A team running pavement delivery trials needs a small autonomous four-wheeled robot with a lidar. It carries parcels from a van to doorsteps at walking pace. The team changes its sensors and goods space often, so the cargo body must come off the drive base and another go on. Staff have hand tools and no lifting gear.

The robot works on dry days, at 0 to 35 °C, in full sun and sometimes through puddles. People will lean on it and bump into it. A button on the body and a radio stop must both halt it, and only a deliberate reset may restart it. Its brakes must hold when power fails.

The team supplies the lidar: 103 mm across, 87 mm high, with a central 1/4-20 thread and two 4 mm pin holes 88.9 mm apart.

The maker is a small vehicle builder with a general metal and plastics shop, and can buy castings, mouldings, pressings, printed parts, machining and electronics from outside.

| Need | Target or limit |
|---|---|
| Volume | 10 a year |
| Length; height | 1,300 mm; 1,200 mm at most |
| Gateway, at any steering angle | 900 mm |
| Mass, empty | 140 kg at most |
| Payload; largest parcel | 30 kg; 400 × 300 × 220 mm |
| Speed; ramp, loaded | 6 km/h; 10° |
| Paving lip; ground clearance at rest | 20 mm; 60 mm |
| Turning radius, middle of rear axle | 1.6 m at most |
| Running time at 250 W average | 4 h |
| Lidar sees the ground ahead | from 3 m |
| Push on either end; on the body's top edge | 1,000 N; 300 N |
| Body change, two people | 10 min |
| Cost without lidar; special tooling | €25,000 each; €3,000 in all |

The designer's answer:

I start from the heaviest robot the brief allows: 140 kg plus 30 kg of goods. That is 1,668 N, or 417 N a wheel. For kerb blows I take three times that, 1,250 N at one tyre. On the 10° ramp, gravity takes 290 N and rolling about 33 N. With a 290 mm tyre the drive needs 323 × 0.145 = 47 N m.

**Steering without scrubbing**

Fixed wheels driven at different speeds would save a steering gear. But turning them on the spot means dragging four tyres sideways: 0.7 × 1,668 N × 0.4 m = 467 N m. Over a 606 mm track that is 771 N a side, or 112 N m at each side's wheels, more than twice what the ramp asks of both sides together. Castors would avoid this, but small ones catch on a 20 mm lip. So the front wheels steer and the rear wheels drive.

A wheelbase of 800 mm leaves room for a 410 mm tray between the tyres. The steering arms angle inward, so 30° at the servo gives about 36° at the inner wheel and 26° at the outer. Worked from either wheel, the turning radius is 1.3 to 1.4 m.

Motor and bearings fill the wheel and the brake disc sits behind it, which pushes the kingpin 83 mm inboard of the tyre's middle. This makes the steering heavy. Dragging a braked tyre round takes 0.7 × 417 × 0.083 = 24 N m. The two wheels ask 48 N m of the servo straight ahead and about 57 N m at full lock. The servo gives 52 N m rated and 140 N m peak, so parking at full lock uses its peak for a moment. I accept that. Its cycloidal reducer is bought for shocks, and its holding brake keeps the wheels' angle without power.

**Keeping four tyres on the paving**

With a rigid base, one driven wheel can lift at a lip, and the other would have to find all 47 N m. Each wheel therefore gets two wishbones of equal length and a damper. The arms are 120 mm long and swing ±12°, which is 25 mm up and down. The spring gives 34 N/mm × 15 mm = 510 N as fitted, or about 258 N at the wheel. It is still compressed at full droop. A threaded collar sets the ride height.

A geared motor on the frame would need a jointed shaft to each rear wheel, and the damper stands where that shaft would run. So I buy gearless motors that fit inside the rims, rated 25 N m and 50 N m peak. With an air gap 130 mm across and 50 mm long, 25 N m means a shear of about 19 kPa, reasonable without forced cooling. The price is 4.7 kg of motor in each rear wheel, all of it unsprung.

The axle stands still, and the motor cable leaves through its bore. Its weakest section is 20 mm with a 10 mm bore, at the knuckle's face: 1,250 N × 69 mm / 736 mm³ = 117 MPa. Even trebled by the sharp corner at its collar, that is 351 MPa, and quenched and tempered 42CrMo4 yields at about 750 MPa. Two sealed bearings, 6005 and 6004, stand either side of the tyre's middle. The rim is split, so a foam-filled tyre can go on without being levered over a flange.

Motors alone cannot hold a dead robot on a ramp. Each wheel has a caliper that a spring applies and 40 bar of oil releases. Four at 40 N m give 160 N m against the ramp's 42 N m. A lost hose or a flat battery stops the robot. A release screw frees each caliper for towing.

**A welded base under a bolted body**

Slotted profile would be quick for the base too, but an M5 slot screw holds perhaps 600 N by friction, and a kerb blow puts 1,250 × 120 / 62 = 2,400 N into one damper's mount, which would take all that four screws can hold. So the base is welded from 25 mm square S235 tube, with four 5 mm laser-cut bulkheads carrying the suspension. Pivots drilled before welding would not stay in line, so they are reamed through the finished frame. The end tubes lie on top of the lower rails to let the reamer pass beneath.

The cargo body is where the team will experiment, so it is 20 and 25 mm slotted profile with sheet panels: things can be moved with a hex key. Screws in its corner uprights bear on metal, through steel sleeves where nylon caps lie between.

Cost settles the outer skin. A moulded or vacuum-formed skirt would look smoother, but a tool over a metre long would use up the €3,000 for ten robots. I cut the skirt from 6 mm ABS sheet, bend it hot round the 130 mm corners, cement and paint it. The same thinking gives laser-cut aluminium for tray, deck and floor, with folds only in the tray, nylon powder printing for the caps, and one milled knuckle that serves all four corners.

Dark ABS in the sun grows more than the aluminium round it, so the roof has 2 mm of room on every side and sits on foam tape. The roof is open round the mast and antenna. For dry-day trials I take that rather than seal every change of sensor.

The lidar stands on four 260 mm posts, its beams about 1,046 mm up. On 220 mm posts its lowest beam, 25° down, would strike the front rail, and the next, 15.6° down, would meet the ground only 3.6 m ahead of the mast. Among people the robot has to see the ground nearer than that.

**Power, leads and the join between the bodies**

A 25.6 V, 50 Ah battery holds 1,280 Wh and sits low between the axles. Folded splash walls close its bay toward the wheels. Two contactors feed the drives. The stop button, the radio stop or a lifted body opens them and drops the brake. After a button or radio stop the computers stay on.

One floating connector joins base and body. Two guide pins stand 25 mm above its nose, so they centre the body before the contacts meet, and they keep a reversed body clear. Four tabs with one screw each hold the body down. Brake hoses run from a union on each knuckle in a slack bow to a clip on the frame, so steering does not pull on the caliper.

Assembly goes from the frame outward: servo, dampers, wishbones round the dampers, tray, splash walls, wheels, battery, harness, deck and skirt. The body is built on its own floor and lowered on, and its door is hung last. For service, fuses are behind a cover in the right apron, and the battery lifts out through the deck once the body is off.

**Against the brief**

- Volume: met; nothing needs a hard tool.
- Length and height: met, 1,134 and 1,096 mm.
- Gateway: met. Width is 737 mm straight ahead and about 790 mm across the tyres at full lock.
- Mass: met on an estimate of 110 kg, still to be weighed.
- Payload: to be tested. I estimate 48 MPa in the floor; deck and ledge also need a load test.
- Parcel: met. The open door leaves about 330 mm of width beside the lock's bolt, and there is 260 mm between sill and cable duct.
- Speed and ramp: met by calculation at the estimated mass; 110 rpm is 6 km/h, and the loaded ramp takes 39 N m of the two motors' 50 N m rated. At the limit of mass the ramp's 47 N m leaves too little to rest on a guessed rolling drag, though their peak is 100 N m. If the robot comes out that heavy, the motors' heat on a long climb must be measured first.
- Lip: met by calculation. Pushing the front axle over 20 mm takes 490 N; the motors' peak gives 690 N. The driven rear axle then needs 834 N × 0.0735 m = 61 N m of their 100 N m peak, and a grip of 0.6.
- Clearance: met, 68 mm under the kingpin screws with the collars set for the load. At full bump the bulkheads come down to 45 mm.
- Turning radius: met, at most 1.42 m.
- Running time: met with a new, warm battery, 1,280 / 250 = 5.1 h. Four hours take 78% of its charge; whether it still gives that at 0 °C and with age has to be worked out from its maker's curves.
- Lidar: its foot fits, and the view ahead is met by calculation. The lowest beam passes 266 − 502 × tan 25° = 32 mm above the front rail's edge and lands 1,046 / tan 25° = 2.2 m from the mast. Toward the corners it clears the caps by only about 4 mm. Behind, the lidar's own lead hides it.
- End push: the end tube sees 57 MPa, and S235 yields at 235 MPa; the apron in front of it is to be tested.
- Top edge: 300 N × 0.786 m = 236 N m won't tip the empty robot, whose estimated weight holds it with 1,079 N × 0.303 m = 327 N m. The side rail sees only about 19 MPa midway between uprights; how far the whole body sways on its single-screw joints is to be tested.
- Stop, reset and power failure: brake torque is ample; the whole chain is to be tested.
- Body change: to be tested. The body's own mass must be worked out first, since two people lift it by hand.
- Heat, sun and puddles: to be tested.
- Cost: not costed; the parts list and any jigs must be priced against both limits before release. Bent sheet, bought profile and shared corner parts serve it.

design.py (build123d, millimetres) builds the pieces and their assembly, and ends with product, the parts list, where each made piece names the folder of its shop programs. Its other words: bodies: what moves as one, the first standing still; joins: how the copies of a body hold; joints: a tree, each at 0 in the pose drawn; stops: copies that meet at the end of a range; loops: pins that close a linkage; rolls: how it runs on the floor; springs: their two ends; cables: drawn only; order: each copy with the way it comes from, and how far; show: about six seconds of the product at work; along: threaded on before the wire is fixed; carries: the load of its use; yearly: how many are made in a year; spec: the ratings, loads, sizes and flows of such a product; drives: what moves each axis; tools: tool points with their payload; tolerances: datums, sizes and fits that matter, by piece. Part 1 of 5:

FILE: design.py
"""Autonomous four-wheeled delivery robot: a sprung, front-steered, rear-driven base under an exchangeable module with a lidar mast.

The cameras look along -y; the robot's left is +x.
"""

from collections import namedtuple
from functools import cache
from math import cos, dist, radians, sin, sqrt, tan

from build123d import *


# ---------------------------------------------------------------- sizes

CLEAR = {3: 3.4, 4: 4.5, 5: 5.5, 6: 6.6, 8: 9}  # clearance holes
PITCH = {3: 0.5, 4: 0.7, 5: 0.8, 6: 1, 8: 1.25, 10: 1.5}
TAP_RUN_OUT = 3  # pitches that a blind hole is drilled past its thread
CLINCH_HOLE, CLINCH_H, RIVET_NUT_HOLE, INSERT_HOLE = {4: 5.4, 5: 6.4, 6: 8.7}, {4: 2, 5: 2, 6: 4}, 9, 5
TAPPING_PILOT = 2.8  # for 3.5 mm screws in nylon
PANEL_HOLE, PANEL_NOTCH = 22.5, (3.2, 24.1)  # for 22 mm panel devices, IEC 60947-5-1
SHEET = 3  # aluminium sheet, panes and roof
THIN, THIN_BEND_R = 1.5, 2  # splash walls and cable duct
LEAD_IN = 0.5  # chamfer at the mouth of a fit
SLIP, PRESS = 0.02, 0.011  # what a sliding fit takes off the shaft's radius, and a bearing's press fit off the bore's

# Running gear
WHEELBASE, TRACK = 800, 606
TYRE_D, TYRE_W, GROOVES, GROOVE_W, GROOVE_DEPTH = 290, 100, 20, 2, 2.5
SCALLOP, SHOULDER_GROOVE = [(-24, 0), (-3, 20), (8, 28)], [(3, 24.5), (-3, 35), (10, 44)]  # round the tyre, and across it
SLASH_L, SLASH_SLANT, SLASH_AT = 17, 35, (10, 43)  # between the shoulder grooves; degrees round the tyre, and round its crown
AXLE_Z = TYRE_D / 2
KINGPIN_X, BALL_Z = 220, 61  # ball joints above and below the axle
PIVOT_X, PIVOT_D, SWING = 100, 10, 12
ARM_L, ARM_T, ARM_HALF, ARM_TIP_R = KINGPIN_X - PIVOT_X, 20, 43.7, 17  # leaves 0.3 a side for the welded frame's scatter
ARM_GAP, ARM_WAIST, ARM_WINDOW_X, ARM_CORNER_R = 25, 20, 40, 7
BUSH_D, BUSH_L = 12, 17
RACE_D, BALL_SEAT_W, BALL_LIP_D, BALL_W = 22, 7, 19, 12  # spherical plain bearing GEH10, ISO 12240-1
BALL_SEAT_D = RACE_D - 2 * PRESS
KNUCKLE_X, KNUCKLE_Y, KNUCKLE_TOP, KNUCKLE_FOOT = 28, 50, 34, 42
KINGPIN_D, KINGPIN_TAP = 10, 14  # the threads end this far from the axle
DOWEL_D, DOWEL_Y, DOWEL_DEPTH, DOWEL_PILOT = 8, 16, 12, (7.8, 13.5)
KINGPIN_HOLE, DOWEL_HOLE = KINGPIN_D + 0.2, DOWEL_D + 0.05
PILOT_D, STEEL_PILOT_FIT, ACETAL_PILOT_FIT, PILOT_L, PILOT_DEPTH = 13, 0.04, 0.1, 4, 4.5  # the spacers at ball joints and damper eyes are pressed in by such a pilot
LINK_T, LINK_L, LINK_ELBOW, ACKERMANN, PITMAN_X = 8, 85, 45, 22, 14
STEER = 30  # at the servo: 36 at the inner wheel and 26 at the outer
BALL_SPACER_L = BALL_Z - BALL_W / 2 - KNUCKLE_FOOT
WASHER_T, JAM_NUT_T, ROD_END_REACH = 1.6, 4, 28
TIE_Z = KNUCKLE_TOP - WASHER_T - BALL_W / 2
TIE_AF, TIE_TAP = 13, 20  # right-hand threads at both ends
TIE_L = KINGPIN_X - ACKERMANN - PITMAN_X - 2 * ROD_END_REACH
BRACKET_T, BRACKET_SCREWS, BRACKET_TAP = 6, [(-18, -14), (18, -14)], 13
CALIPER_LUGS, BANJO_AT, UNION_AT = [(-66, 40), (-58, -42)], (-86, -27), (-62, 84)
PISTON_AT, PAD_GAP, SLIDE_PIN_D = (-66, -2), 0.3, 10
BANJO_TILT, UNION_TILT, FERRULE_L, BANJO_EYE, UNION_EYE = 88, 65, 28, 7, 21
DAMPER_L, DAMPER_LEAN, DAMPER_ARM, EYE_W, EYE_D = 200, 12, 62, 14, PIVOT_D
SPRING_D, SPRING_WIRE, SPRING_COILS, SPRING_SEAT, SPRING_FITTED, SPRING_FREE = 40, 5.5, 6.5, 86, 90, 105  # 34 N/mm
COLLAR_D, COLLAR_T, COLLAR_THREAD, COLLAR_PITCH = 43, 8, 27, 1.5  # the thread's core, 25.5, passes the damper's eye, 23.6 across its corners
SPANNER_HOLE, SPANNER_ANGLES = (4, 4), (90, 180, 270)  # diameter and depth
DAMPER_TOP = (PIVOT_X + DAMPER_ARM - DAMPER_L * sin(radians(DAMPER_LEAN)), -BALL_Z + DAMPER_L * cos(radians(DAMPER_LEAN)))

# Wheel: places along the axle, outward from the middle of the tyre
BEAD_D, BEAD_HALF, FLANGE_D, FLANGE_HALF = 165, 39, 184, 44  # 6.5 inch rim
TYRE_BORE, BEAD_TOE = 161, 3  # stretched onto the bead seat, which its toe leads in
DRUM_BORE, DRUM_STEP, SPIGOT_L = 146, 140, 3
INNER_BEARING, OUTER_BEARING, BEARING_W = (25, 47, -55), (20, 42, 32), 12  # bore, outside, place: 6005 and 6004, sealed on both sides
LIP_T, LIP_STEP, COVER_BOSS_D = 3, 6, 54
CIRCLIP_T, CIRCLIP_GROOVE = 1.75, (49.5, 1.85)  # DIN 472 for a 47 mm bore
FLOAT_FIT, WAVE_SPRING = 0.009, (34, 41, 1.5)  # the outboard bearing slides in its seat against a wave spring: bore, outside and fitted height
DISC_D, DISC_T, DISC_PILOT, DISC_BOSS_D, DISC_PCD = 140, 3, 58, 90, 74
COVER_PCD, WHEEL_SCREWS, CAP_PCD, CAP_SCREWS = 155.5, 6, 98, 3
CAP_FLANGE_D, CAP_FOOT_D, CAP_TIP_D, CAP_TIP, CAP_ROOM = 108, 82, 52, 64, (36, 58)
AXLE_D, AXLE_PITCH, AXLE_BORE, AXLE_ENDS, AXLE_RELIEF = 20, 1, 10, (-109, 56), 18.4
LOCK_NUT_D, LOCK_NUT_T = 32, 9.6  # GUK M20 x 1
AXLE_COLLAR_D, AXLE_FLAT, AXLE_SHOULDER_D, AXLE_RELIEFS = 26, 10, 31, (-96, 41.5)
AXLE_SEAT = KINGPIN_X + KNUCKLE_X / 2 + BRACKET_T - TRACK / 2
KEY_W, KEY_H, KEY_L, KEY_AT, KEY_DEPTH = 8, 7, 25, 12, 4  # parallel key, DIN 6885 A
CABLE_SLOT = (9, 30, -26)  # width, length, place
MOTOR_FROM, MOTOR_TO, AIR_GAP_D = -30, 20, 130
SENSOR_BOARD_AT, SENSOR_POST_R, ENCODER_R = 28, 34, 31
HALL_R, HALL_ANGLES = 62.8, (202.5, 262.5, 322.5)  # every fourth stator slot: 120 electrical degrees at 14 pole pairs
SLEEVE_D, SLEEVE_BORE = 30, 25
SLEEVE_L = OUTER_BEARING[2] - INNER_BEARING[2] - BEARING_W

# Welded frame
TUBE, TUBE_WALL, RAIL_WALL, TUBE_R, VENT_D = 25, 1.5, 2, 3, 4
FRAME_X, FRAME_Y, FRAME_FOOT, LOWER_RAIL_X = 160, 505, 82, 55
CROSS_YS, CROSS_L, DECK_BOLT_X, TRAY_BOLT_Y = (220, 460), 660, 240, 185
BULKHEAD_T, BULKHEAD_GAP, BULKHEAD_FOOT, BULKHEAD_HALF, PITMAN_WINDOW = 5, 90, 70, 114, 61
BULKHEAD_WINDOWS = [(0, 124, 190, 104, 20), (0, -46, 60, 32, 8), (86, 4, 28, 40, 8), (-86, 4, 28, 40, 8)]  # place, size and corner radius
BULKHEAD_HOLDS = [(0, 60), (130, 172), (-130, 172)]  # screwed down here while its edges are broken
SPACER_W, LOW_SPACER, HIGH_SPACER = 20, (72, -29), (60, 47)  # strips between the bulkheads; x, and z from the axle
BUFFER, BUFFER_X, HOSE_CLIP_Y, HOSE_CLIP_REACH, HOSE_CLIP_R, HOSE_CLIP_T = (25, 40), 110, 300, 16, 5.5, 2
SERVO_PLATE_W, SERVO_PILOT, SERVO_SCREWS, PITMAN_PCD, PITMAN_PILOT, PITMAN_DOWEL_D = 140, 56, (110, 50), 38, 16, 6
SERVO_Z = KNUCKLE_TOP + 2 * LINK_T + 2

# Skirt and rim
BASE_W, BASE_L, BASE_R, SKIRT_T = 730, 1120, 130, 6
SKIRT_TOP, BAND_FOOT, SKIRT_FOOT, SKIRT_SEAM_Y = 400, 338, 80, 400
APRON_X, APRON_Y, ARCH_R, APRON_R = 167, 220, 65, 8
CHEEK_L, CHEEK_FOOT, STRIP_W = 64, 107, 12
LEDGE_T, LEDGE_W, LEDGE_EDGE_R, HEAD_POCKET_D = 8, 93, 4, 12
RIM_T, RIM_INSET, RIM_GAP, RIM_EDGE_R, RIM_HOLE_D, RIM_SINK = 10, 15, 6, 3, 5, (10, 6)
RIM_LINE = (320, 520)
RIM_SCREW_HOLE = 6.6  # lets rim and ledge grow on the aluminium deck
RIM_SCREW_XS, RIM_SCREW_YS = (74, 223), (111, 268, 424)
RIM_HOLE_XS, RIM_HOLE_YS, RIM_CORNER_HOLE = (149,), (56, 189, 346), (293, 493)
TAB_W, TAB_OUT, TAB_IN = 27, 10, 25
DECK_TOP = SKIRT_TOP - LEDGE_T
DECK_INSET, HATCH = 22, (250, 344)  # the battery comes out here
DECK_T, HATCH_SEAL = 2, (2, 15, 11)  # the seal's distance from the hatch, width and free height, which the floor squeezes to 8
FRAME_TOP = DECK_TOP - DECK_T
RAIL_TOP = FRAME_FOOT + TUBE
POST_FOOT, POST_TOP = RAIL_TOP + TUBE, FRAME_TOP - 2 * TUBE
REAR_DEVICES = [(-60, 250), (0, 250), (60, 250)]  # main switch, charge socket and reset button, x and z
SERVICE_OPENING, SERVICE_Z, SERVICE_LAP, SERVICE_SCREW_LAP = (340, 150), 225, 15, 8  # in the right apron, beside the fuses
DOCK_AT, DOCK_BODY, DOCK_NOSE, DOCK_TOP, DOCK_SCREW_X = (-205, -160), (80, 36, 26), (44, 22), 415, 32  # joins base and module, ahead of the partition
GUIDE_X, GUIDE_D, GUIDE_TOP, GUIDE_FOOT, GUIDE_CONE, GUIDE_TAP = 258, 12, 440, (20, 4), (4, 12), 16  # two pins in line with it
DRAINS, DRAIN_D = [(0, -255), (0, 255)], 10  # outside the splash walls

# Tray and battery
TRAY_W, TRAY_L, TRAY_H, BEND_R = 710, 410, 60, 4  # its edges back the side aprons against knocks
TRAY_TOP = RAIL_TOP + SHEET
WALL_W, WALL_FOOT, WALL_LIP, WALL_NOTCH, WALL_SCREW_XS, WALL_SCREW_Z = 690, 140, 30, 34, (-300, 0, 300), 153  # splash walls
WALL_TOP, WALL_Y = FRAME_TOP - TUBE, TRAY_L / 2
HOSE_X, HOSE_Z = FRAME_X - TUBE / 2 + HOSE_CLIP_REACH, 300
HOSE_WAYS, MOTOR_WAYS = [(HOSE_X, HOSE_Z), (-HOSE_X, HOSE_Z)], [(200, 200), (-200, 200)]  # where leads pass the walls, x and z
SERVO_WAYS, DEVICE_WAYS = [(-60, 320), (-100, 320)], [(-115, 280), (-105, 320), (115, 280)]
BATTERY, BATTERY_POLES, BATTERY_HANDLE = (175, 330, 215), [(-45, -135), (45, -135)], (130, 18, 42)
BAR, BAR_Y, BAR_ROD_X, BAR_ROD_L, BAR_ROD_TAIL = (230, 20, 8), 70, 102, 250, 14
COMB_Y, COMB, COMB_FOOT, COMB_SCREW_X = 186, (6, 22, 166), (48, 22, 12), 16
COMB_LEVELS, COMB_HOLES = [200 + 13 * k for k in range(6)], (5.5, 9.5)  # the top place takes a drive cable
BOARD, BOARD_T, BOARD_R, BOARD_AT, BOARD_HOLES, STANDOFF_D, STANDOFF_L = (80, 100), 1.6, 3, (290, -110), (70, 90), 4.2, 12
BOARD_PLUGS = {"supply": (-16, -44), "brake": (16, -44), "enable": (34, -12), "stop": (34, 14), "CAN in": (14, 44), "CAN out": (-14, 44)}
SOCKET_H = {"supply": 11, "brake": 10, "enable": 7, "stop": 6, "CAN in": 7, "CAN out": 7}  # JST VH, Micro-Fit, JST XH and PH; a lead's sheath ends above its socket
BOARD_COVER, BOARD_COVER_WALL, BOARD_COVER_LUG, BOARD_COVER_SCREW_Y, BOARD_COVER_SLOT = (94, 114, 58), 3, 12, 63, (8, 46)

# Module
MODULE_W, MODULE_L, MODULE_R = 600, 1000, 90
PROFILE, TOP_PROFILE, CORE_D, CORE_TAP, SLOT_W, SLOT_LIP, SLOT_ROOM = 20, 25, 4.2, 18, 6, 2, 12  # series 5 profile, M5 slot nuts
SLOT_FLOOR, PROFILE_R = {PROFILE: 4, TOP_PROFILE: 4.5}, 1
FLOOR_TOP = SKIRT_TOP + SHEET
UPRIGHT_FOOT, UPRIGHT_L = FLOOR_TOP + PROFILE, 332
UPRIGHT_TOP = UPRIGHT_FOOT + UPRIGHT_L
TOP_RAIL_Z = UPRIGHT_TOP + TOP_PROFILE / 2
CORNER_X, CORNER_Y = MODULE_W / 2 - MODULE_R, MODULE_L / 2 - MODULE_R
RAIL_X, RAIL_Y = (MODULE_W - PROFILE) / 2, (MODULE_L - PROFILE) / 2
END_POST_X, SIDE_POST_Y = CORNER_X - PROFILE / 2, CORNER_Y - PROFILE / 2
BRACE_L, BRACE_SEAT, HEAD_SINK_D = 176, 5, 10
CAP_W, CAP_H, CAP_CHAMFER, CAP_SINK, CAP_WEB = 30, 31, 5, 2, 3
CAP_SLEEVE = (5.3, 8, 12)  # steel: takes the screw's load down to the slot's floor
CAP_SCREW_R, CAP_SCREW_ANGLES = 78, (20, 70)
PANEL_R, PANEL_T, PANEL_SEAT, PANEL_PLAY = 87.5, 2, 4, 0.4
PANEL_GROWTH = 0.8  # room over a corner panel, enough for 70 C
PANE_W, PANE_H, PANE_R, PANE_SCREWS = 378, 330, 2, (358, 305)
PANE_Z, PANE_Y = UPRIGHT_FOOT + UPRIGHT_L / 2, SIDE_POST_Y / 2
CAMERA_X, CAMERA_Z, LENS_D, LENS_HOLE, CAMERA_SCREW_Z = 80, 710, 46, 50, 29
STOP_Z = 715  # stop button on the rear pane
HINGE_Z, HINGE_L, HINGE_T, HINGE_SCREW_Z, HINGE_SCREW_Y, DOOR_SWING = 116, 50, 5, 15, 16, 110
HINGE_AT = (MODULE_W / 2 + HINGE_T, SIDE_POST_Y - PROFILE / 2)
HANDLE_Y, HANDLE_PITCH = 28, 90
STRIKE, STRIKE_BEND_R, STRIKE_REACH = (26, 110, 2), 2, 45  # an angle behind the handle
LOCK, LOCK_END, LOCK_SCREW_Z, BOLT, BOLT_X, BOLT_STROKE, BOLT_PLAY = (30, 137, 44), 37, 14, 10, 263, 12, 0.5
ROOF_Z, ROOF_PLAY = TOP_RAIL_Z - SHEET, 2  # room to grow in the sun, enough for 70 C
ROOF_REST_L, ROOF_REST_REACH, ROOF_REST_SCREW_X = 160, (-6, 13, 32), 50
ROOF_OPENING, ROOF_OPENING_Y, MAST_CUTS, MAST_CUT_L = 110, -185, [(-60, -5), (15, 58)], 140
ROOF_HOLE, GROMMET_HOLE, TAPE = (5, 165), 25, (540, 19, 1)
CROSS_RAIL_YS, CROSS_RAIL_L, CROSS_RAIL_LAP = (120, 330), 592, 19
CROSS_RAIL_Z = ROOF_Z - TAPE[2] - PROFILE / 2
PLATE_T = 5
MAST_PITCH, MAST_L, MAST_FOOT, MAST_BRACKET, MAST_BRACKET_HOLE = 90, 260, CROSS_RAIL_Z - PROFILE / 2, 28, 18
MAST_PLATE, MAST_PLATE_Y, MAST_CABLE_HOLE = (124, 360), -48, (-20, -45)
LIDAR_PLATE, LIDAR_D, LIDAR_BANDS = 110, 103, (16, 44, 27)
LIDAR_PINS, LIDAR_PIN_D, LIDAR_SCREW_D, LIDAR_TAP = 88.9, 4, 6.35, 7.1  # Velodyne foot: 1/4-20, 9/32 deep, and two dowels
LIDAR_Z = MAST_FOOT + MAST_L + PLATE_T
ANTENNA_Y, ANTENNA_SCREWS = -180, 44
MODEM, MODEM_Y, MODEM_SCREWS = (33, 46, 182), 38, (30, 150)
ADAPTER, ADAPTER_AT, ADAPTER_PLUG_Y = (105, 60, 24), (22, 102), -20
CAMERA_BAR, CAMERA_BAR_Z, BAR_ARM_H = (290, 98), 699, 30
RACK_X, RACK_TOP, RACK_SCREW_ZS = 66, 675, (580, 662)
HANGER_X, HANGER_L = -115, 105
RACK_Y = -(RAIL_Y - PROFILE / 2 - PLATE_T - PROFILE / 2)
INNER_PLATE, INNER_PLATE_Z, INNER_WINDOWS = (296, 80), 605, [(-34, 616, 72, 37), (63, 616, 76, 37)]
PARTITION_W, PARTITION_FOOT, PARTITION_NOTCH, PARTITION_SCREW_X, PARTITION_HOLE = 540, 30, (140, 80), 120, (250, PANE_Z)
PARTITION_Y = -CROSS_RAIL_YS[0] + PROFILE / 2
PARTITION_SCREW_Y = PARTITION_Y + 20
DUCT_W, DUCT_H, DUCT_FLANGE, DUCT_SCREW_X, DUCT_ENDS = 150, 60, 22, 87, (PARTITION_Y + SHEET + 1, MODULE_L / 2 - SHEET - 2)

# Boxed electrics: size, places on their plate, plugs on top, cooling fins, grams
Unit = namedtuple("Unit", "size places plugs fins grams")
TRAY_UNITS = {
    "Fuse box": Unit((70, 150, 45), [(-280, -113)], 8, 0, 450),
    "Contactor": Unit((50, 80, 58), [(-170, -80), (-170, 45)], 4, 0, 300),
    "Pre-charge resistor": Unit((40, 60, 20), [(-170, 135)], 2, 0, 60),
    "Drive fuse box": Unit((50, 90, 35), [(-280, 12)], 5, 0, 220),
    "Motor driver": Unit((80, 130, 38), [(275, 125), (-275, 125)], 5, 8, 450),
    "Brake unit": Unit((80, 180, 70), [(170, -100)], 3, 0, 2400),
    "Safety relay": Unit((45, 200, 60), [(170, 95)], 12, 0, 320),
    "Radio stop receiver": Unit((60, 70, 28), [(285, 12)], 1, 0, 120),
}
FLOOR_UNITS = {
    "Computer": Unit((170, 230, 80), [(175, -300)], 8, 20, 3000),
    "Converter": Unit((64, 130, 40), [(-215, -260)], 5, 6, 500),
    "Network switch": Unit((70, 110, 30), [(-215, -390)], 4, 0, 300),
    "Lidar interface": Unit((64, 90, 28), [(-125, -230)], 3, 0, 150),
}
MAST_UNITS = {"Inertial sensor": Unit((40, 44, 18), [(0, 15)], 1, 0, 55)}
UNITS = TRAY_UNITS | FLOOR_UNITS | MAST_UNITS
PLUG_H, PLUG_PITCH, UNIT_SCREW_INSET = 14, 17, 8
HOSE_PORT = (27, 16)  # four on the brake unit's valve block

LOW, HIGH = (Align.CENTER, Align.CENTER, Align.MIN), (Align.CENTER, Align.CENTER, Align.MAX)
SIDES = (1, -1)
X, Y, Z = Vector(1, 0, 0), Vector(0, 1, 0), Vector(0, 0, 1)


def quad(x, y):
    """The point and its mirror images in both axes."""
    return list(dict.fromkeys((a * x, b * y) for a in SIDES for b in SIDES))


def polar(r, angle):
    return (r * cos(radians(angle)), r * sin(radians(angle)))


def bolt_circle(pcd, count, start=0):
    return [polar(pcd / 2, start + 360 * k / count) for k in range(count)]


def unit_screws(unit):
    """Tapped holes under a boxed unit: four, or two across the corners of a light one."""
    corners = quad(unit.size[0] / 2 - UNIT_SCREW_INSET, unit.size[1] / 2 - UNIT_SCREW_INSET)
    return corners if unit.grams > 1000 else corners[::3]


def unit_plugs(unit):
    return [(0, PLUG_PITCH * (k - (unit.plugs - 1) / 2)) for k in range(unit.plugs)]


def screws_under(units):
    return [(x + a, y + b) for unit in units.values() for x, y in unit.places for a, b in unit_screws(unit)]


def damper_length(angle):
    x, z = polar(DAMPER_ARM, angle)
    return dist((PIVOT_X + x, -BALL_Z + z), DAMPER_TOP)


BUMP, DROOP = DAMPER_L - damper_length(SWING), damper_length(-SWING) - DAMPER_L
RIM_SCREWS = [p for x in RIM_SCREW_XS for p in quad(x, RIM_LINE[1])] + [p for y in RIM_SCREW_YS for p in quad(RIM_LINE[0], y)]
RIM_HOLES = [p for x in RIM_HOLE_XS for p in quad(x, RIM_LINE[1])] + [p for y in RIM_HOLE_YS for p in quad(RIM_LINE[0], y)] + quad(*RIM_CORNER_HOLE)
TAB_SCREWS = quad(RIM_LINE[0], 0) + quad(0, RIM_LINE[1])
DECK_BOLTS = [p for y in CROSS_YS for p in quad(DECK_BOLT_X, y)]
WALL_BOLTS = [(x, s * CROSS_YS[0]) for x in WALL_SCREW_XS for s in SIDES]
TRAY_BOLTS, BAR_RODS, COMB_SCREWS = quad(LOWER_RAIL_X, TRAY_BOLT_Y), quad(BAR_ROD_X, BAR_Y), quad(COMB_SCREW_X, COMB_Y)
STANDOFFS = [(BOARD_AT[0] + x, BOARD_AT[1] + y) for x, y in quad(BOARD_HOLES[0] / 2, BOARD_HOLES[1] / 2)]
BOARD_COVER_SCREWS = [(BOARD_AT[0], BOARD_AT[1] + s * BOARD_COVER_SCREW_Y) for s in SIDES]
DOCK_SCREWS, GUIDES = [(DOCK_AT[0] + s * DOCK_SCREW_X, DOCK_AT[1]) for s in SIDES], [(s * GUIDE_X, DOCK_AT[1]) for s in SIDES]
SERVICE_SCREWS = [p for y in (0, SERVICE_OPENING[0] / 2 + SERVICE_SCREW_LAP) for p in quad(y, SERVICE_OPENING[1] / 2 + SERVICE_SCREW_LAP)]
DUCT_SCREWS = [(s * DUCT_SCREW_X, y) for y in CROSS_RAIL_YS for s in SIDES]
CORNER_UPRIGHTS, MID_UPRIGHTS = quad(END_POST_X, RAIL_Y) + quad(RAIL_X, SIDE_POST_Y), quad(RAIL_X, 0)
UPRIGHTS, RACK_POSTS, MAST_POSTS = CORNER_UPRIGHTS + MID_UPRIGHTS, [(RACK_X, RACK_Y)], quad(MAST_PITCH / 2, MAST_PITCH / 2)
CAP_PILOTS = [polar(CAP_SCREW_R, a) for a in CAP_SCREW_ANGLES]
FLOOR_CAP_SCREWS = [p for x, y in CAP_PILOTS for p in quad(CORNER_X + x, CORNER_Y + y)]
HEAD_POCKETS = UPRIGHTS + RACK_POSTS + FLOOR_CAP_SCREWS
PARTITION_SCREWS = [(s * PARTITION_SCREW_X, PARTITION_SCREW_Y) for s in SIDES]
MAST_PLATE_SCREWS = quad(MAST_PITCH / 2, CROSS_RAIL_YS[0])
MAST_BRACKET_SCREWS = quad(MAST_PITCH / 2, (MAST_PITCH + PROFILE) / 2 + MAST_BRACKET_HOLE)
ANTENNA_SCREW_AT = [(s * ANTENNA_SCREWS / 2, ANTENNA_Y) for s in SIDES]
SENSOR_SCREWS = [(-x, y) for x, y in screws_under(MAST_UNITS)]  # the inertial sensor hangs upside down
PANE_HOLES = quad(PANE_SCREWS[0] / 2, PANE_SCREWS[1] / 2)
HINGE_SCREW_ZS = [a * HINGE_Z + b * HINGE_SCREW_Z for a in SIDES for b in SIDES]


# ---------------------------------------------------------------- features that many pieces share


def round_sketch(places, d):
    """A sketch of circles, for the caller to cut as round holes."""
    with BuildSketch() as circles:
        with Locations(*places):
            Circle(d / 2)
    return circles.sketch


def panel_holes(places):
    """Holes for 22 mm devices, each with the notch that keeps the device from turning."""
    with BuildSketch() as holes:
        with Locations(*places):
            Circle(PANEL_HOLE / 2)
            Rectangle(PANEL_NOTCH[0], PANEL_NOTCH[1] - PANEL_HOLE / 2, align=(Align.CENTER, Align.MIN))
    return holes.sketch


def turned(*profile):
    """A piece turned about z from its half section, as radius and place."""
    with BuildPart() as piece:
        with BuildSketch(Plane.XZ):
            Polygon(*profile, align=None)
        revolve(axis=Axis.Z)
    return piece.part


def ring(bore, outside, length, start=0):
    with BuildPart() as piece:
        with BuildSketch(Plane.XY.offset(start)):
            Circle(outside / 2)
            Circle(bore / 2, mode=Mode.SUBTRACT)
        extrude(amount=length)
    return piece.part


def blind_hole(d, depth, drill, drilled):
    """The room of a tapped or reamed hole that runs down from z = 0, with its pilot and the drill's point."""
    return turned((0, 0), (d / 2, 0), (d / 2, -depth), (drill / 2, -depth), (drill / 2, -drilled), (0, -drilled - drill / 2 * tan(radians(31))))


def tapped(d, depth):
    return blind_hole(d, depth, round(d - PITCH[d], 1), depth + TAP_RUN_OUT * PITCH[d])


def aim(point, way):
    """A place whose z axis points along way."""
    return Plane(origin=point, z_dir=way).location


def taper(a, ra, b, rb):
    """Two round ends joined by their tangents."""
    line = Vector(b) - Vector(a)
    lean = (ra - rb) / line.length
    normals = [line.normalized() * lean + Z.cross(line.normalized()) * s * sqrt(1 - lean**2) for s in SIDES]
    with BuildSketch() as link:
        Polygon(Vector(a) + normals[1] * ra, Vector(b) + normals[1] * rb, Vector(b) + normals[0] * rb, Vector(a) + normals[0] * ra, align=None)
        for centre, r in ((a, ra), (b, rb)):
            with Locations(centre):
                Circle(r)
    return link.sketch


# ---------------------------------------------------------------- welded frame


def square_tube(length, wall, holes, d=RIVET_NUT_HOLE, under=()):
    """Along x, with holes in its top wall, and others under it."""
    with BuildPart() as tube:
        with BuildSketch(Plane.YZ):
            RectangleRounded(TUBE, TUBE, TUBE_R)
            RectangleRounded(TUBE - 2 * wall, TUBE - 2 * wall, TUBE_R - wall, mode=Mode.SUBTRACT)
        extrude(amount=length / 2, both=True)
        with Locations(*[(x, 0, TUBE / 2) for x in holes], *[aim((x, 0, -TUBE / 2), -Z) for x in under]):
            Hole(d / 2, TUBE / 2)
    return tube.part


def make_lower_rail():
    return square_tube(2 * FRAME_Y, RAIL_WALL, (-TRAY_BOLT_Y, TRAY_BOLT_Y))


def make_upper_rail():
    return square_tube(2 * FRAME_Y, RAIL_WALL, (-HOSE_CLIP_Y, HOSE_CLIP_Y))


def make_end_tube():
    """Lies on the lower rails, so that reamer and socket reach the lower pivots beneath it."""
    return square_tube(2 * FRAME_X, TUBE_WALL, (-BUFFER_X, BUFFER_X))


def make_corner_post():
    return square_tube(POST_TOP - POST_FOOT, TUBE_WALL, (0,), VENT_D)


def make_cross_tube():
    """The holes under the inner two hold the splash walls; in the outer two they drain."""
    return square_tube(CROSS_L, TUBE_WALL, (-DECK_BOLT_X, DECK_BOLT_X), under=WALL_SCREW_XS)


PIVOTS, DAMPER_PIVOTS = quad(PIVOT_X, BALL_Z), [(s * DAMPER_TOP[0], DAMPER_TOP[1]) for s in SIDES]


def make_bulkhead():
    """Stands across the frame and carries the wishbones and dampers; its origin is on the axle's level."""
    foot, top = BULKHEAD_FOOT - AXLE_Z, POST_TOP - AXLE_Z
    half = [(BULKHEAD_HALF, foot), (BULKHEAD_HALF, 80), (FRAME_X, top - 40), (FRAME_X, top)]
    with BuildPart() as plate:
        with BuildSketch() as outline:
            Polygon(*half, *[(-x, y) for x, y in reversed(half)], align=None)
            fillet(outline.vertices().filter_by(lambda v: v.Y < top - 1), 10)
            with Locations(*[(s * LOWER_RAIL_X, foot) for s in SIDES]):
                Rectangle(TUBE + 0.4, 2 * (RAIL_TOP - BULKHEAD_FOOT), mode=Mode.SUBTRACT)
            with Locations((0, KNUCKLE_TOP + LINK_T + 2)):
                RectangleRounded(2 * PITMAN_WINDOW, 62, 2, align=(Align.CENTER, Align.MAX), mode=Mode.SUBTRACT)  # its sides stop the pitman arm
            for x, z, *window in BULKHEAD_WINDOWS:
                with Locations((x, z)):
                    RectangleRounded(*window, mode=Mode.SUBTRACT)
            add(round_sketch(PIVOTS, PIVOT_D), mode=Mode.SUBTRACT)
            add(round_sketch(DAMPER_PIVOTS, EYE_D), mode=Mode.SUBTRACT)
            add(round_sketch(BULKHEAD_HOLDS, CLEAR[6]), mode=Mode.SUBTRACT)
        extrude(amount=BULKHEAD_T)
    return plate.part


def make_bulkhead_spacer():
    """Keeps two bulkheads at the wishbones' width while they are welded, and after."""
    with BuildPart() as strip:
        Box(SPACER_W, BULKHEAD_GAP, BULKHEAD_T, align=LOW)
    return strip.part


def make_servo_plate():
    with BuildPart() as plate:
        with BuildSketch():
            Rectangle(SERVO_PLATE_W, BULKHEAD_GAP)
            Circle(SERVO_PILOT / 2 + 0.2, mode=Mode.SUBTRACT)
            add(round_sketch(quad(SERVO_SCREWS[0] / 2, SERVO_SCREWS[1] / 2), 6), mode=Mode.SUBTRACT)
        extrude(amount=LINK_T)
    return plate.part


TIE_HOLES = [(s * PITMAN_X, LINK_L) for s in SIDES]


def make_toe_plate():
    """Holds the inner ends of the rear tie rods, which rise beside its tongue; its origin is on the rear axle."""
    root, wing, tongue = BULKHEAD_GAP / 2 + BULKHEAD_T, PITMAN_WINDOW + 28, PITMAN_X + 12
    half = [(wing, root), (wing, root + 12), (tongue, root + 24), (tongue, LINK_L + 13)]
    with BuildPart() as plate:
        with BuildSketch() as outline:
            Polygon(*half, *[(-x, y) for x, y in reversed(half)], align=None)
            fillet(outline.vertices().filter_by(lambda v: v.Y > root + 1), 8)
            add(round_sketch(TIE_HOLES, 8), mode=Mode.SUBTRACT)
        extrude(amount=LINK_T)
    return plate.part


# ---------------------------------------------------------------- suspension and steering


def wishbone_outline(lower):
    """Plan of a wishbone: pivot on the y axis, ball joint at ARM_L. The lower one closes to a clevis, the upper one lets the spring through."""
    heel = -ARM_T / 2
    if lower:
        outside = [(heel, ARM_HALF), (22, ARM_HALF), (46, ARM_WAIST), (80, ARM_WAIST), (ARM_L, ARM_TIP_R)]
        inside = [(heel, ARM_GAP), (14, ARM_GAP), (32, EYE_W / 2 + 0.2), (DAMPER_ARM + 10, EYE_W / 2 + 0.2)]
    else:
        outside = [(heel, ARM_HALF), (ARM_WINDOW_X, ARM_HALF), (90, ARM_TIP_R), (ARM_L, ARM_TIP_R)]
        inside = [(heel, ARM_GAP), (ARM_WINDOW_X, ARM_GAP)]
    with BuildSketch() as plan:
        Polygon(*[(x, -y) for x, y in outside], *reversed(outside), align=None)
        Polygon(*[(x, -y) for x, y in inside], *reversed(inside), align=None, mode=Mode.SUBTRACT)
        fillet(plan.vertices().filter_by(lambda v: 0 < v.X < ARM_L - 1 and abs(v.X - inside[-1][0]) + abs(abs(v.Y) - inside[-1][1]) > 1), ARM_CORNER_R)
        with Locations((inside[-1][0], 0)):
            Circle(inside[-1][1], mode=Mode.SUBTRACT)
        with Locations((ARM_L, 0)):
            Circle(ARM_TIP_R)
    return plan.sketch


def wishbone(lower):
    """The bearing goes in from +z, which faces away from the knuckle."""
    with BuildPart() as arm:
        extrude(wishbone_outline(lower), amount=ARM_T / 2, dir=Z, both=True)
        with Locations((ARM_L, 0, ARM_T / 2)):
            CounterSinkHole(BALL_SEAT_D / 2, BALL_SEAT_D / 2 + LEAD_IN, (ARM_T + BALL_SEAT_W) / 2, 90)
            Hole(BALL_LIP_D / 2)
        with Locations(Plane.XZ):
            Hole(BUSH_D / 2)
            if lower:
                with Locations((DAMPER_ARM, 0)):
                    Hole(EYE_D / 2)
    return arm.part


def make_lower_wishbone():
    return wishbone(True)


def make_upper_wishbone():
    return wishbone(False)


def make_knuckle():
    """Kingpin on z, axle on x. One piece serves all four corners."""
    with BuildPart() as knuckle:
        with BuildSketch(Plane.XY.offset(-KNUCKLE_FOOT)):
            Rectangle(KNUCKLE_X, KNUCKLE_Y)
        extrude(amount=KNUCKLE_FOOT + KNUCKLE_TOP)
        chamfer(knuckle.edges().filter_by(Axis.X), 3)
        with Locations(aim((KNUCKLE_X / 2, 0, 0), X)):
            CounterSinkHole(AXLE_D / 2, AXLE_D / 2 + LEAD_IN, KNUCKLE_X, 90)
        with Locations(*[aim((KNUCKLE_X / 2, y, z), X) for y, z in BRACKET_SCREWS]):
            add(tapped(6, BRACKET_TAP), mode=Mode.SUBTRACT)
        Cylinder((KINGPIN_D - PITCH[KINGPIN_D]) / 2, 2 * KNUCKLE_FOOT, mode=Mode.SUBTRACT)
        with Locations(*[aim((0, 0, s * KINGPIN_TAP), Z * s) for s in SIDES]):
            Cylinder(KINGPIN_D / 2, KNUCKLE_FOOT, align=LOW, mode=Mode.SUBTRACT)
        with Locations(aim((0, 0, -KNUCKLE_FOOT), -Z)):
            Hole(PILOT_D / 2, PILOT_DEPTH)
        with Locations(*[(0, s * DOWEL_Y, KNUCKLE_TOP) for s in SIDES]):
            add(blind_hole(DOWEL_D, DOWEL_DEPTH, *DOWEL_PILOT), mode=Mode.SUBTRACT)
    return knuckle.part


def make_steering_arm():
    """Turned over for the other side. Its ball lies inboard of the kingpin, so the inner wheel steers further; its elbow clears the upper wishbone."""
    with BuildPart() as arm:
        with BuildSketch(Plane.XY.offset(-LINK_T / 2)) as plan:
            add(taper((0, 0), 13.5, (0, -DOWEL_Y), 10))
            add(taper((0, 0), 13.5, (0, LINK_ELBOW), 12))
            add(taper((0, LINK_ELBOW), 12, (-ACKERMANN, LINK_L), 12))
            fillet(plan.vertices().sort_by_distance((-12, LINK_ELBOW, 0))[0], 20)
            Circle(PILOT_D / 2, mode=Mode.SUBTRACT)
            add(round_sketch(quad(0, DOWEL_Y), DOWEL_HOLE), mode=Mode.SUBTRACT)
            add(round_sketch([(-ACKERMANN, LINK_L)], 8), mode=Mode.SUBTRACT)
        extrude(amount=LINK_T)
    return arm.part


PITMAN_SCREWS = [polar(PITMAN_PCD / 2, s * angle) for s in SIDES for angle in (45, 90, 135)]
PITMAN_DOWELS, PITMAN_DOWEL_HOLE = quad(PITMAN_PCD / 2, 0), PITMAN_DOWEL_D - 0.02  # undersize dowel reamer: the m6 pins are 0.012 to 0.032 tight


def make_pitman_arm():
    """Its dowels are pressed in while it lies flat on the anvil, and slide into the servo's flange."""
    with BuildPart() as arm:
        with BuildSketch(Plane.XY):
            with Locations((0, (LINK_L - 16) / 2)):
                RectangleRounded(2 * (PITMAN_X + 12), LINK_L + 40, 12)
            Circle(PITMAN_PILOT / 2 + 0.1, mode=Mode.SUBTRACT)
            add(round_sketch(PITMAN_SCREWS, CLEAR[6]), mode=Mode.SUBTRACT)
            add(round_sketch(PITMAN_DOWELS, PITMAN_DOWEL_HOLE), mode=Mode.SUBTRACT)
            add(round_sketch(TIE_HOLES, 8), mode=Mode.SUBTRACT)
        extrude(amount=LINK_T)
    return arm.part


def make_caliper_bracket():
    """Carries the caliper and the hose union, and holds the axle by its flat. Turned over for the other side."""
    outline = [(27, -26), (27, 10), (10, 26), (-10, 26), (-30, 52), (-54, 94), (-72, 94), (-72, 76), (-58, 56), (-76, 50), (-76, 30), (-46, 30), (-46, -33), (-68, -33), (-68, -52), (-46, -52), (-22, -26)]
    with BuildPart() as bracket:
        with BuildSketch(Plane.XY.offset(-BRACKET_T / 2)) as plan:
            Polygon(*outline, align=None)
            fillet(plan.vertices(), 5)
            with BuildSketch(mode=Mode.SUBTRACT):
                Circle(AXLE_COLLAR_D / 2 + 0.1)
                split(bisect_by=Plane.XZ.offset(-AXLE_FLAT - 0.1))
            add(round_sketch(BRACKET_SCREWS, CLEAR[6]), mode=Mode.SUBTRACT)
            add(round_sketch([*CALIPER_LUGS, UNION_AT], 6), mode=Mode.SUBTRACT)
        extrude(amount=BRACKET_T)
    return bracket.part


def make_tie_rod():
    with BuildPart() as rod:
        with BuildSketch():
            RegularPolygon(TIE_AF / 2, 6, major_radius=False)
        extrude(amount=TIE_L / 2, both=True)
        with Locations(*[aim((0, 0, s * TIE_L / 2), Z * s) for s in SIDES]):
            add(tapped(8, TIE_TAP), mode=Mode.SUBTRACT)
    return rod.part


def pilot(length, fit):
    """What a spacer has below z = 0 to be pressed in by, with its lead-in."""
    r = (PILOT_D + fit) / 2
    return [(r, 0), (r, LEAD_IN - length), (r - LEAD_IN, -length)]


BALL_SPACER = [(6.5, BALL_SPACER_L), (6.5, 5), (9, 2), (9, 0), *pilot(PILOT_L, STEEL_PILOT_FIT)]
DAMPER_SPACER_BORE, DAMPER_SPACER_D, DAMPER_SPACER_L, DAMPER_PILOT_L = EYE_D + 0.2, 16, (BULKHEAD_GAP - EYE_W) / 2 - 0.3, EYE_W / 2 - 0.5
DAMPER_SPACER = [(DAMPER_SPACER_D / 2 - LEAD_IN, DAMPER_SPACER_L), (DAMPER_SPACER_D / 2, DAMPER_SPACER_L - LEAD_IN), (DAMPER_SPACER_D / 2, 0), *pilot(DAMPER_PILOT_L, ACETAL_PILOT_FIT)]


def make_ball_spacer():
    return turned((KINGPIN_HOLE / 2, BALL_SPACER_L), *BALL_SPACER, (KINGPIN_HOLE / 2, -PILOT_L))


def make_damper_spacer():
    """Two are pressed into the damper's top eye, and turn with it on the pivot screw."""
    return turned((DAMPER_SPACER_BORE / 2, DAMPER_SPACER_L), *DAMPER_SPACER, (DAMPER_SPACER_BORE / 2, -DAMPER_PILOT_L))


def make_spring():
    return ring(SPRING_D - 2 * SPRING_WIRE, SPRING_D, SPRING_FITTED)


def collar_rim(angle):
    """On the collar's outside, with z outward."""
    return aim((*polar(COLLAR_D / 2, angle), COLLAR_T / 2), (*polar(1, angle), 0))


def make_spring_collar():
    """Sets the ride height with a pin spanner, and is locked by its set screw."""
    with BuildPart() as collar:
        add(ring(COLLAR_THREAD, COLLAR_D, COLLAR_T))
        chamfer(collar.edges().filter_by(GeomType.CIRCLE).group_by(SortBy.RADIUS)[-1], LEAD_IN)
        with Locations(*[collar_rim(a) for a in SPANNER_ANGLES]):
            Hole(SPANNER_HOLE[0] / 2, SPANNER_HOLE[1])
        with Locations(collar_rim(0)):
            Hole(4 / 2, COLLAR_D / 2)
    return collar.part


# ---------------------------------------------------------------- wheel


def axle_profile():
    """The outside of the axle from the inboard end to the outboard end, as radius and place."""
    (start, end), (left, right), r, seat = AXLE_ENDS, AXLE_RELIEFS, AXLE_D / 2, INNER_BEARING[0] / 2
    collar, shoulder, step = AXLE_SEAT - BRACKET_T + 0.2, INNER_BEARING[2], OUTER_BEARING[2]
    return [
        (r - 1, start), (r, start + 1), (r, left), (AXLE_RELIEF / 2, left), (AXLE_RELIEF / 2, left + 2), (r - SLIP, left + 2), (r - SLIP, collar),
        (AXLE_COLLAR_D / 2, collar), (AXLE_COLLAR_D / 2, AXLE_SEAT), (AXLE_SHOULDER_D / 2, AXLE_SEAT), (AXLE_SHOULDER_D / 2, shoulder),
        (seat, shoulder), (seat, shoulder + BEARING_W), (seat - SLIP, shoulder + BEARING_W + 1), (seat - SLIP, step - 1), (seat - SLIP - LEAD_IN, step - LEAD_IN), (r, step - LEAD_IN),
        (r, right), (AXLE_RELIEF / 2, right), (AXLE_RELIEF / 2, right + 2), (r, right + 2), (r, end - 1), (r - 1, end),
    ]


def make_axle():
    """Fixed in the knuckle; the motor's cable runs through its bore."""
    slot_w, slot_l, slot_at = CABLE_SLOT
    bore_end = slot_at + slot_l / 2
    with BuildPart() as axle:
        with BuildSketch(Plane.XZ):
            Polygon((0, bore_end + AXLE_BORE / 2 * tan(radians(20))), (AXLE_BORE / 2, bore_end), (AXLE_BORE / 2, AXLE_ENDS[0]), *axle_profile(), (0, AXLE_ENDS[1]), align=None)
        revolve(axis=Axis.Z)
        with Locations((0, AXLE_FLAT, AXLE_SEAT)):
            Box(AXLE_COLLAR_D, 5, BRACKET_T, align=(Align.CENTER, Align.MIN, Align.MAX), mode=Mode.SUBTRACT)
        with BuildSketch(Plane.XZ.offset(KEY_DEPTH - INNER_BEARING[0] / 2)):
            with Locations((0, KEY_AT)):
                SlotOverall(KEY_L, KEY_W, rotation=90)
        extrude(amount=-KEY_H, mode=Mode.SUBTRACT)
        with BuildSketch(Plane.XZ):
            with Locations((0, slot_at)):
                SlotOverall(slot_l, slot_w, rotation=90)
        extrude(amount=-AXLE_SHOULDER_D, mode=Mode.SUBTRACT)
    return axle.part


DRUM_FOOT, DRUM_SEAT_R = INNER_BEARING[2] - LIP_T, INNER_BEARING[1] / 2 - PRESS
DRUM_INSIDE = [
    (DRUM_BORE / 2 + LEAD_IN, BEAD_HALF), (DRUM_BORE / 2, BEAD_HALF - LEAD_IN), (DRUM_BORE / 2, MOTOR_FROM), (DRUM_STEP / 2, MOTOR_FROM), (DRUM_STEP / 2, -BEAD_HALF),
    (DRUM_SEAT_R + LEAD_IN, -BEAD_HALF), (DRUM_SEAT_R, -BEAD_HALF - LEAD_IN), (DRUM_SEAT_R, INNER_BEARING[2]),
    ((INNER_BEARING[1] - LIP_STEP) / 2, INNER_BEARING[2]), ((INNER_BEARING[1] - LIP_STEP) / 2, DRUM_FOOT),
]
DRUM_BACK = [(DISC_PILOT / 2 - LEAD_IN, DRUM_FOOT), (DISC_PILOT / 2, DRUM_FOOT + LEAD_IN), (DISC_PILOT / 2, INNER_BEARING[2]), (DISC_BOSS_D / 2, INNER_BEARING[2]), (DISC_BOSS_D / 2, -FLANGE_HALF), (FLANGE_D / 2 - 1, -FLANGE_HALF), (FLANGE_D / 2, 1 - FLANGE_HALF)]
DRUM_FRONT = [(BEAD_D / 2 - 1, BEAD_HALF), (BEAD_D / 2, BEAD_HALF - 1), (BEAD_D / 2, -BEAD_HALF), (FLANGE_D / 2 - 1, -BEAD_HALF), (FLANGE_D / 2, -BEAD_HALF - 1)]
COVER_SCREWS, DISC_SCREWS, HUB_CAP_SCREWS = bolt_circle(COVER_PCD, WHEEL_SCREWS), bolt_circle(DISC_PCD, WHEEL_SCREWS), bolt_circle(CAP_PCD, CAP_SCREWS, 30)
COVER_TAP, DISC_TAP, CIRCLIP_AT = 14, 9, INNER_BEARING[2] + BEARING_W

def make_wheel_drum():
    """Inner half of the split rim, and the housing of the wheel motor. Its bearing lies between lip and circlip, and locates the wheel."""
    with BuildPart() as drum:
        add(turned(*DRUM_INSIDE, *DRUM_BACK, *reversed(DRUM_FRONT)))
        with Locations((0, 0, CIRCLIP_AT)):
            Cylinder(CIRCLIP_GROOVE[0] / 2, CIRCLIP_GROOVE[1], align=LOW, mode=Mode.SUBTRACT)
        with Locations(*[(x, y, BEAD_HALF) for x, y in COVER_SCREWS]):
            add(tapped(5, COVER_TAP), mode=Mode.SUBTRACT)
        with Locations(*[aim((x, y, INNER_BEARING[2]), -Z) for x, y in DISC_SCREWS]):
            add(tapped(5, DISC_TAP), mode=Mode.SUBTRACT)
    return drum.part


COVER_LIP, SPIGOT_R, COVER_SEAT_R = FLANGE_HALF + WAVE_SPRING[2], DRUM_BORE / 2 - SLIP, OUTER_BEARING[1] / 2 + FLOAT_FIT
COVER_TOP, CAP_FLANGE_TOP = COVER_LIP + 2.5, FLANGE_HALF + LIP_T
COVER_INSIDE = [
    (COVER_SEAT_R + LEAD_IN, OUTER_BEARING[2]), (COVER_SEAT_R, OUTER_BEARING[2] + LEAD_IN), (COVER_SEAT_R, COVER_LIP),
    ((OUTER_BEARING[1] - LIP_STEP) / 2, COVER_LIP), ((OUTER_BEARING[1] - LIP_STEP) / 2, COVER_TOP),
]
COVER_FRONT = [(COVER_BOSS_D / 2 - LEAD_IN, COVER_TOP), (COVER_BOSS_D / 2, COVER_TOP - LEAD_IN), (COVER_BOSS_D / 2, FLANGE_HALF), (FLANGE_D / 2 - 1, FLANGE_HALF), (FLANGE_D / 2, FLANGE_HALF - 1)]
COVER_BACK = [
    (COVER_BOSS_D / 2 - LEAD_IN, OUTER_BEARING[2]), (COVER_BOSS_D / 2, OUTER_BEARING[2] + LEAD_IN), (COVER_BOSS_D / 2, BEAD_HALF - SPIGOT_L),
    (SPIGOT_R - LEAD_IN, BEAD_HALF - SPIGOT_L), (SPIGOT_R, BEAD_HALF - SPIGOT_L + LEAD_IN), (SPIGOT_R, BEAD_HALF), (FLANGE_D / 2 - 1, BEAD_HALF), (FLANGE_D / 2, BEAD_HALF + 1),
]


def make_wheel_cover():
    """Outer half of the split rim, centred in the drum by its spigot. It slides off its bearing for a change of tyre."""
    with BuildPart() as cover:
        add(turned(*COVER_INSIDE, *COVER_FRONT, *reversed(COVER_BACK)))
        with Locations(*[(x, y, BEAD_HALF) for x, y in COVER_SCREWS]):
            Cylinder(CLEAR[5] / 2, FLANGE_HALF, align=LOW, mode=Mode.SUBTRACT)
        with Locations(*HUB_CAP_SCREWS):
            Hole(4 / 2)
    return cover.part


CAP_OUTSIDE = [(CAP_TIP_D / 2 - 2, CAP_TIP), (CAP_TIP_D / 2 + 1, CAP_TIP - 1), (CAP_FOOT_D / 2, CAP_FLANGE_TOP), (CAP_FLANGE_D / 2, CAP_FLANGE_TOP), (CAP_FLANGE_D / 2, FLANGE_HALF)]
CAP_INSIDE = [(COVER_BOSS_D / 2 + 0.2, FLANGE_HALF), (COVER_BOSS_D / 2 + 0.2, COVER_TOP + 1), (CAP_ROOM[0] / 2, COVER_TOP + 1), (CAP_ROOM[0] / 2, CAP_ROOM[1])]


def make_hub_cap():
    with BuildPart() as cap:
        add(turned((0, CAP_TIP), *CAP_OUTSIDE, *CAP_INSIDE, (0, CAP_ROOM[1])))
        with Locations(*HUB_CAP_SCREWS):
            Hole(CLEAR[4] / 2)
    return cap.part


def make_brake_disc():
    """Its bolt circle goes round the wheel bearing, which no stock disc's does."""
    with BuildPart() as disc:
        with BuildSketch():
            Circle(DISC_D / 2)
            Circle(DISC_PILOT / 2 + 0.2, mode=Mode.SUBTRACT)
            add(round_sketch(DISC_SCREWS, CLEAR[5]), mode=Mode.SUBTRACT)
            add(round_sketch(bolt_circle(DISC_D - 18, 18), 6), mode=Mode.SUBTRACT)
        extrude(amount=DISC_T)
    return disc.part


SLEEVE_OUTSIDE = [(SLEEVE_D / 2 - 1.5, SLEEVE_L), (SLEEVE_D / 2, SLEEVE_L - 1.5), (SLEEVE_D / 2, 0)]


def make_bearing_spacer():
    """Takes the stator's place between the bearings of a front wheel."""
    return turned((SLEEVE_BORE / 2, SLEEVE_L), *SLEEVE_OUTSIDE, (SLEEVE_BORE / 2, 0))


# ---------------------------------------------------------------- deck, tray, skirt and rim


def base_outline(inset):
    with BuildSketch() as outline:
        RectangleRounded(BASE_W - 2 * inset, BASE_L - 2 * inset, BASE_R - inset)
    return outline.sketch


def dock_opening():
    """Lets the nose of the module's socket through deck and floor."""
    with BuildSketch() as opening:
        with Locations(DOCK_AT):
            RectangleRounded(DOCK_NOSE[0] + 4, DOCK_NOSE[1] + 4, 4)
    return opening.sketch


def make_deck():
    """Closes the base."""
    with BuildPart() as deck:
        with BuildSketch():
            add(base_outline(DECK_INSET))
            RectangleRounded(*HATCH, 15, mode=Mode.SUBTRACT)
            with Locations(*quad(APRON_X - SKIRT_T / 2, BASE_L / 2)):
                RectangleRounded(SKIRT_T + 4, 2 * (CHEEK_L + SKIRT_T + 5), 3, mode=Mode.SUBTRACT)  # the cheeks pass here
            for places, d in ((RIM_SCREWS + TAB_SCREWS, CLINCH_HOLE[5]), (DECK_BOLTS + GUIDES, CLEAR[6]), (DOCK_SCREWS, CLEAR[4]), (DRAINS, 2 * DRAIN_D)):
                add(round_sketch(places, d), mode=Mode.SUBTRACT)
            add(dock_opening(), mode=Mode.SUBTRACT)
        extrude(amount=DECK_T)
    return deck.part


GUIDE_PIN = [(GUIDE_CONE[0] / 2, GUIDE_TOP - DECK_TOP), (GUIDE_D / 2, GUIDE_TOP - DECK_TOP - GUIDE_CONE[1]), (GUIDE_D / 2, GUIDE_FOOT[1]), (GUIDE_FOOT[0] / 2, GUIDE_FOOT[1]), (GUIDE_FOOT[0] / 2, 0)]


def make_guide_pin():
    """Centres the module before its plug meets the socket, and keeps a module that is turned round 25 above it."""
    with BuildPart() as pin:
        add(turned((0, GUIDE_TOP - DECK_TOP), *GUIDE_PIN, (0, 0)))
        with Locations(aim((0, 0, 0), -Z)):
            add(tapped(6, GUIDE_TAP), mode=Mode.SUBTRACT)
    return pin.part


TRAY_HOLES = [(TRAY_BOLTS, CLEAR[6]), (BAR_RODS, CLINCH_HOLE[6]), (STANDOFFS, STANDOFF_D), (BOARD_COVER_SCREWS, CLINCH_HOLE[4]), (screws_under(TRAY_UNITS) + COMB_SCREWS, CLEAR[4])]


def make_tray():
    """Carries the battery and the base's electrics; its flanges stiffen it."""
    with BuildPart() as tray:
        with BuildSketch(Plane.YZ):
            RectangleRounded(TRAY_L, 2 * TRAY_H, BEND_R + SHEET, align=(Align.CENTER, Align.MIN))
            with Locations((0, SHEET)):
                RectangleRounded(TRAY_L - 2 * SHEET, 2 * TRAY_H, BEND_R, align=(Align.CENTER, Align.MIN), mode=Mode.SUBTRACT)
            Rectangle(2 * TRAY_L, 2 * TRAY_H, mode=Mode.INTERSECT)
        extrude(amount=TRAY_W / 2, both=True)
        for places, d in TRAY_HOLES:
            with Locations(*places):
                Hole(d / 2)
        with Locations(*[aim((x, 0, WALL_SCREW_Z - RAIL_TOP), Y) for x in WALL_SCREW_XS]):
            Cylinder(CLINCH_HOLE[5] / 2, TRAY_L, mode=Mode.SUBTRACT)
    return tray.part


def splash_wall(ways):
    """Closes the electrics' bay toward the wheels, from the tray's flange up to a cross tube. Drawn at its height; its lip points to +y."""
    height, top = WALL_TOP - WALL_FOOT, (Align.MIN, Align.MAX)
    with BuildPart() as wall:
        with BuildSketch(Plane.YZ):
            with Locations((0, WALL_TOP)):
                RectangleRounded(2 * WALL_LIP, 2 * height, THIN_BEND_R + THIN, align=top)
                with Locations((THIN, -THIN)):
                    RectangleRounded(2 * WALL_LIP, 2 * height, THIN_BEND_R, align=top, mode=Mode.SUBTRACT)
                Rectangle(WALL_LIP, height, align=top, mode=Mode.INTERSECT)
        extrude(amount=WALL_W / 2, both=True)
        with BuildSketch(Plane.XZ):
            with Locations(*[(s * (FRAME_X - TUBE / 2), WALL_TOP) for s in SIDES]):
                RectangleRounded(WALL_NOTCH, 2 * TUBE + 4, 3)  # the upper rails pass here
            add(round_sketch([(x, WALL_SCREW_Z) for x in WALL_SCREW_XS], CLEAR[6]))
            add(round_sketch(ways, GROMMET_HOLE))
        extrude(amount=-WALL_LIP, mode=Mode.SUBTRACT)
        with Locations(*[(x, CROSS_YS[0] - WALL_Y, WALL_TOP) for x in WALL_SCREW_XS]):
            Hole(7 / 2, THIN)
    return wall.part


FRONT_WAYS, REAR_WAYS = HOSE_WAYS + SERVO_WAYS, HOSE_WAYS + MOTOR_WAYS + DEVICE_WAYS


def make_front_splash_wall():
    return splash_wall([(-x, z) for x, z in FRONT_WAYS])


def make_rear_splash_wall():
    return splash_wall(REAR_WAYS)


def make_cable_comb():
    """Holds the cables that pass the battery's ends; each snaps in from the battery's side."""
    with BuildPart() as comb:
        with BuildSketch(Plane.YZ):
            Rectangle(*COMB[1:], align=(Align.CENTER, Align.MIN))
            for level in COMB_LEVELS:
                d = COMB_HOLES[level == COMB_LEVELS[-1]]
                with Locations((0, level - TRAY_TOP)):
                    Circle(d / 2, mode=Mode.SUBTRACT)
                    Rectangle(COMB[1], 0.7 * d, align=(Align.MAX, Align.CENTER), mode=Mode.SUBTRACT)
        extrude(amount=COMB[0] / 2, both=True)
        Box(*COMB_FOOT, align=LOW)
        fillet(comb.edges().filter_by(Axis.Y).filter_by(lambda e: e.center().Z == COMB_FOOT[2] and abs(e.center().X) < COMB[0]), 8)
        with Locations(*quad(COMB_SCREW_X, 0)):
            Hole(TAPPING_PILOT / 2)
    return comb.part


def board_exit(name):
    """The way in which a lead leaves the board: over the edge at which its plug stands."""
    x, y = BOARD_PLUGS[name]
    return X if x > abs(y) else Y * (1 if y > 0 else -1)


def make_board_cover():
    """A hood against drips and dropped tools. It goes on after the plugs, and each lead leaves by an open slot."""
    (width, length, height), wall, (slot_w, slot_h) = BOARD_COVER, BOARD_COVER_WALL, BOARD_COVER_SLOT
    with BuildPart() as cover:
        with BuildSketch():
            RectangleRounded(width, length, 2 * wall)
        extrude(amount=height)
        fillet(cover.edges().group_by(Axis.Z)[-1], 2)
        with BuildSketch():
            SlotCenterToCenter(2 * BOARD_COVER_SCREW_Y, BOARD_COVER_LUG, rotation=90)
        extrude(amount=wall)
        with BuildSketch():
            RectangleRounded(width - 2 * wall, length - 2 * wall, wall)
        extrude(amount=height - wall, mode=Mode.SUBTRACT)
        for name, at in BOARD_PLUGS.items():
            with BuildSketch(Plane(origin=at, x_dir=Z, z_dir=board_exit(name))):
                SlotOverall(2 * slot_h, slot_w)
            extrude(amount=length / 4, mode=Mode.SUBTRACT)
        with Locations(*quad(0, BOARD_COVER_SCREW_Y)):
            Hole(CLEAR[4] / 2)
    return cover.part


def make_battery_bar():
    with BuildPart() as bar:
        Box(*BAR, align=LOW)
        with Locations(*quad(BAR_ROD_X, 0)):
            Hole(CLEAR[6] / 2)
    return bar.part


def apron(half):
    """What hangs below the band between two wheel arches; its lower corners are rounded"""
    with BuildSketch() as panel:
        Polygon((-half, SKIRT_FOOT), (half, SKIRT_FOOT), (half, BAND_FOOT - ARCH_R), (half + ARCH_R, BAND_FOOT), (-half - ARCH_R, BAND_FOOT), (-half, BAND_FOOT - ARCH_R), align=None)
        fillet(panel.vertices().group_by(Axis.Y)[0], APRON_R)
        for s in SIDES:
            Polygon((s * half, BAND_FOOT - ARCH_R), (s * (half + ARCH_R), BAND_FOOT), (s * half, BAND_FOOT), align=None, mode=Mode.ADD)
        add(round_sketch([(s * (half + ARCH_R), BAND_FOOT - ARCH_R) for s in SIDES], 2 * ARCH_R), mode=Mode.SUBTRACT)
    return panel.sketch


def service_opening():
    """With the holes for the inserts that hold its cover."""
    with BuildSketch() as opening:
        with Locations((0, SERVICE_Z)):
            RectangleRounded(*SERVICE_OPENING, 15)
            with Locations(*SERVICE_SCREWS):
                Circle(INSERT_HOLE / 2)
    return opening.sketch
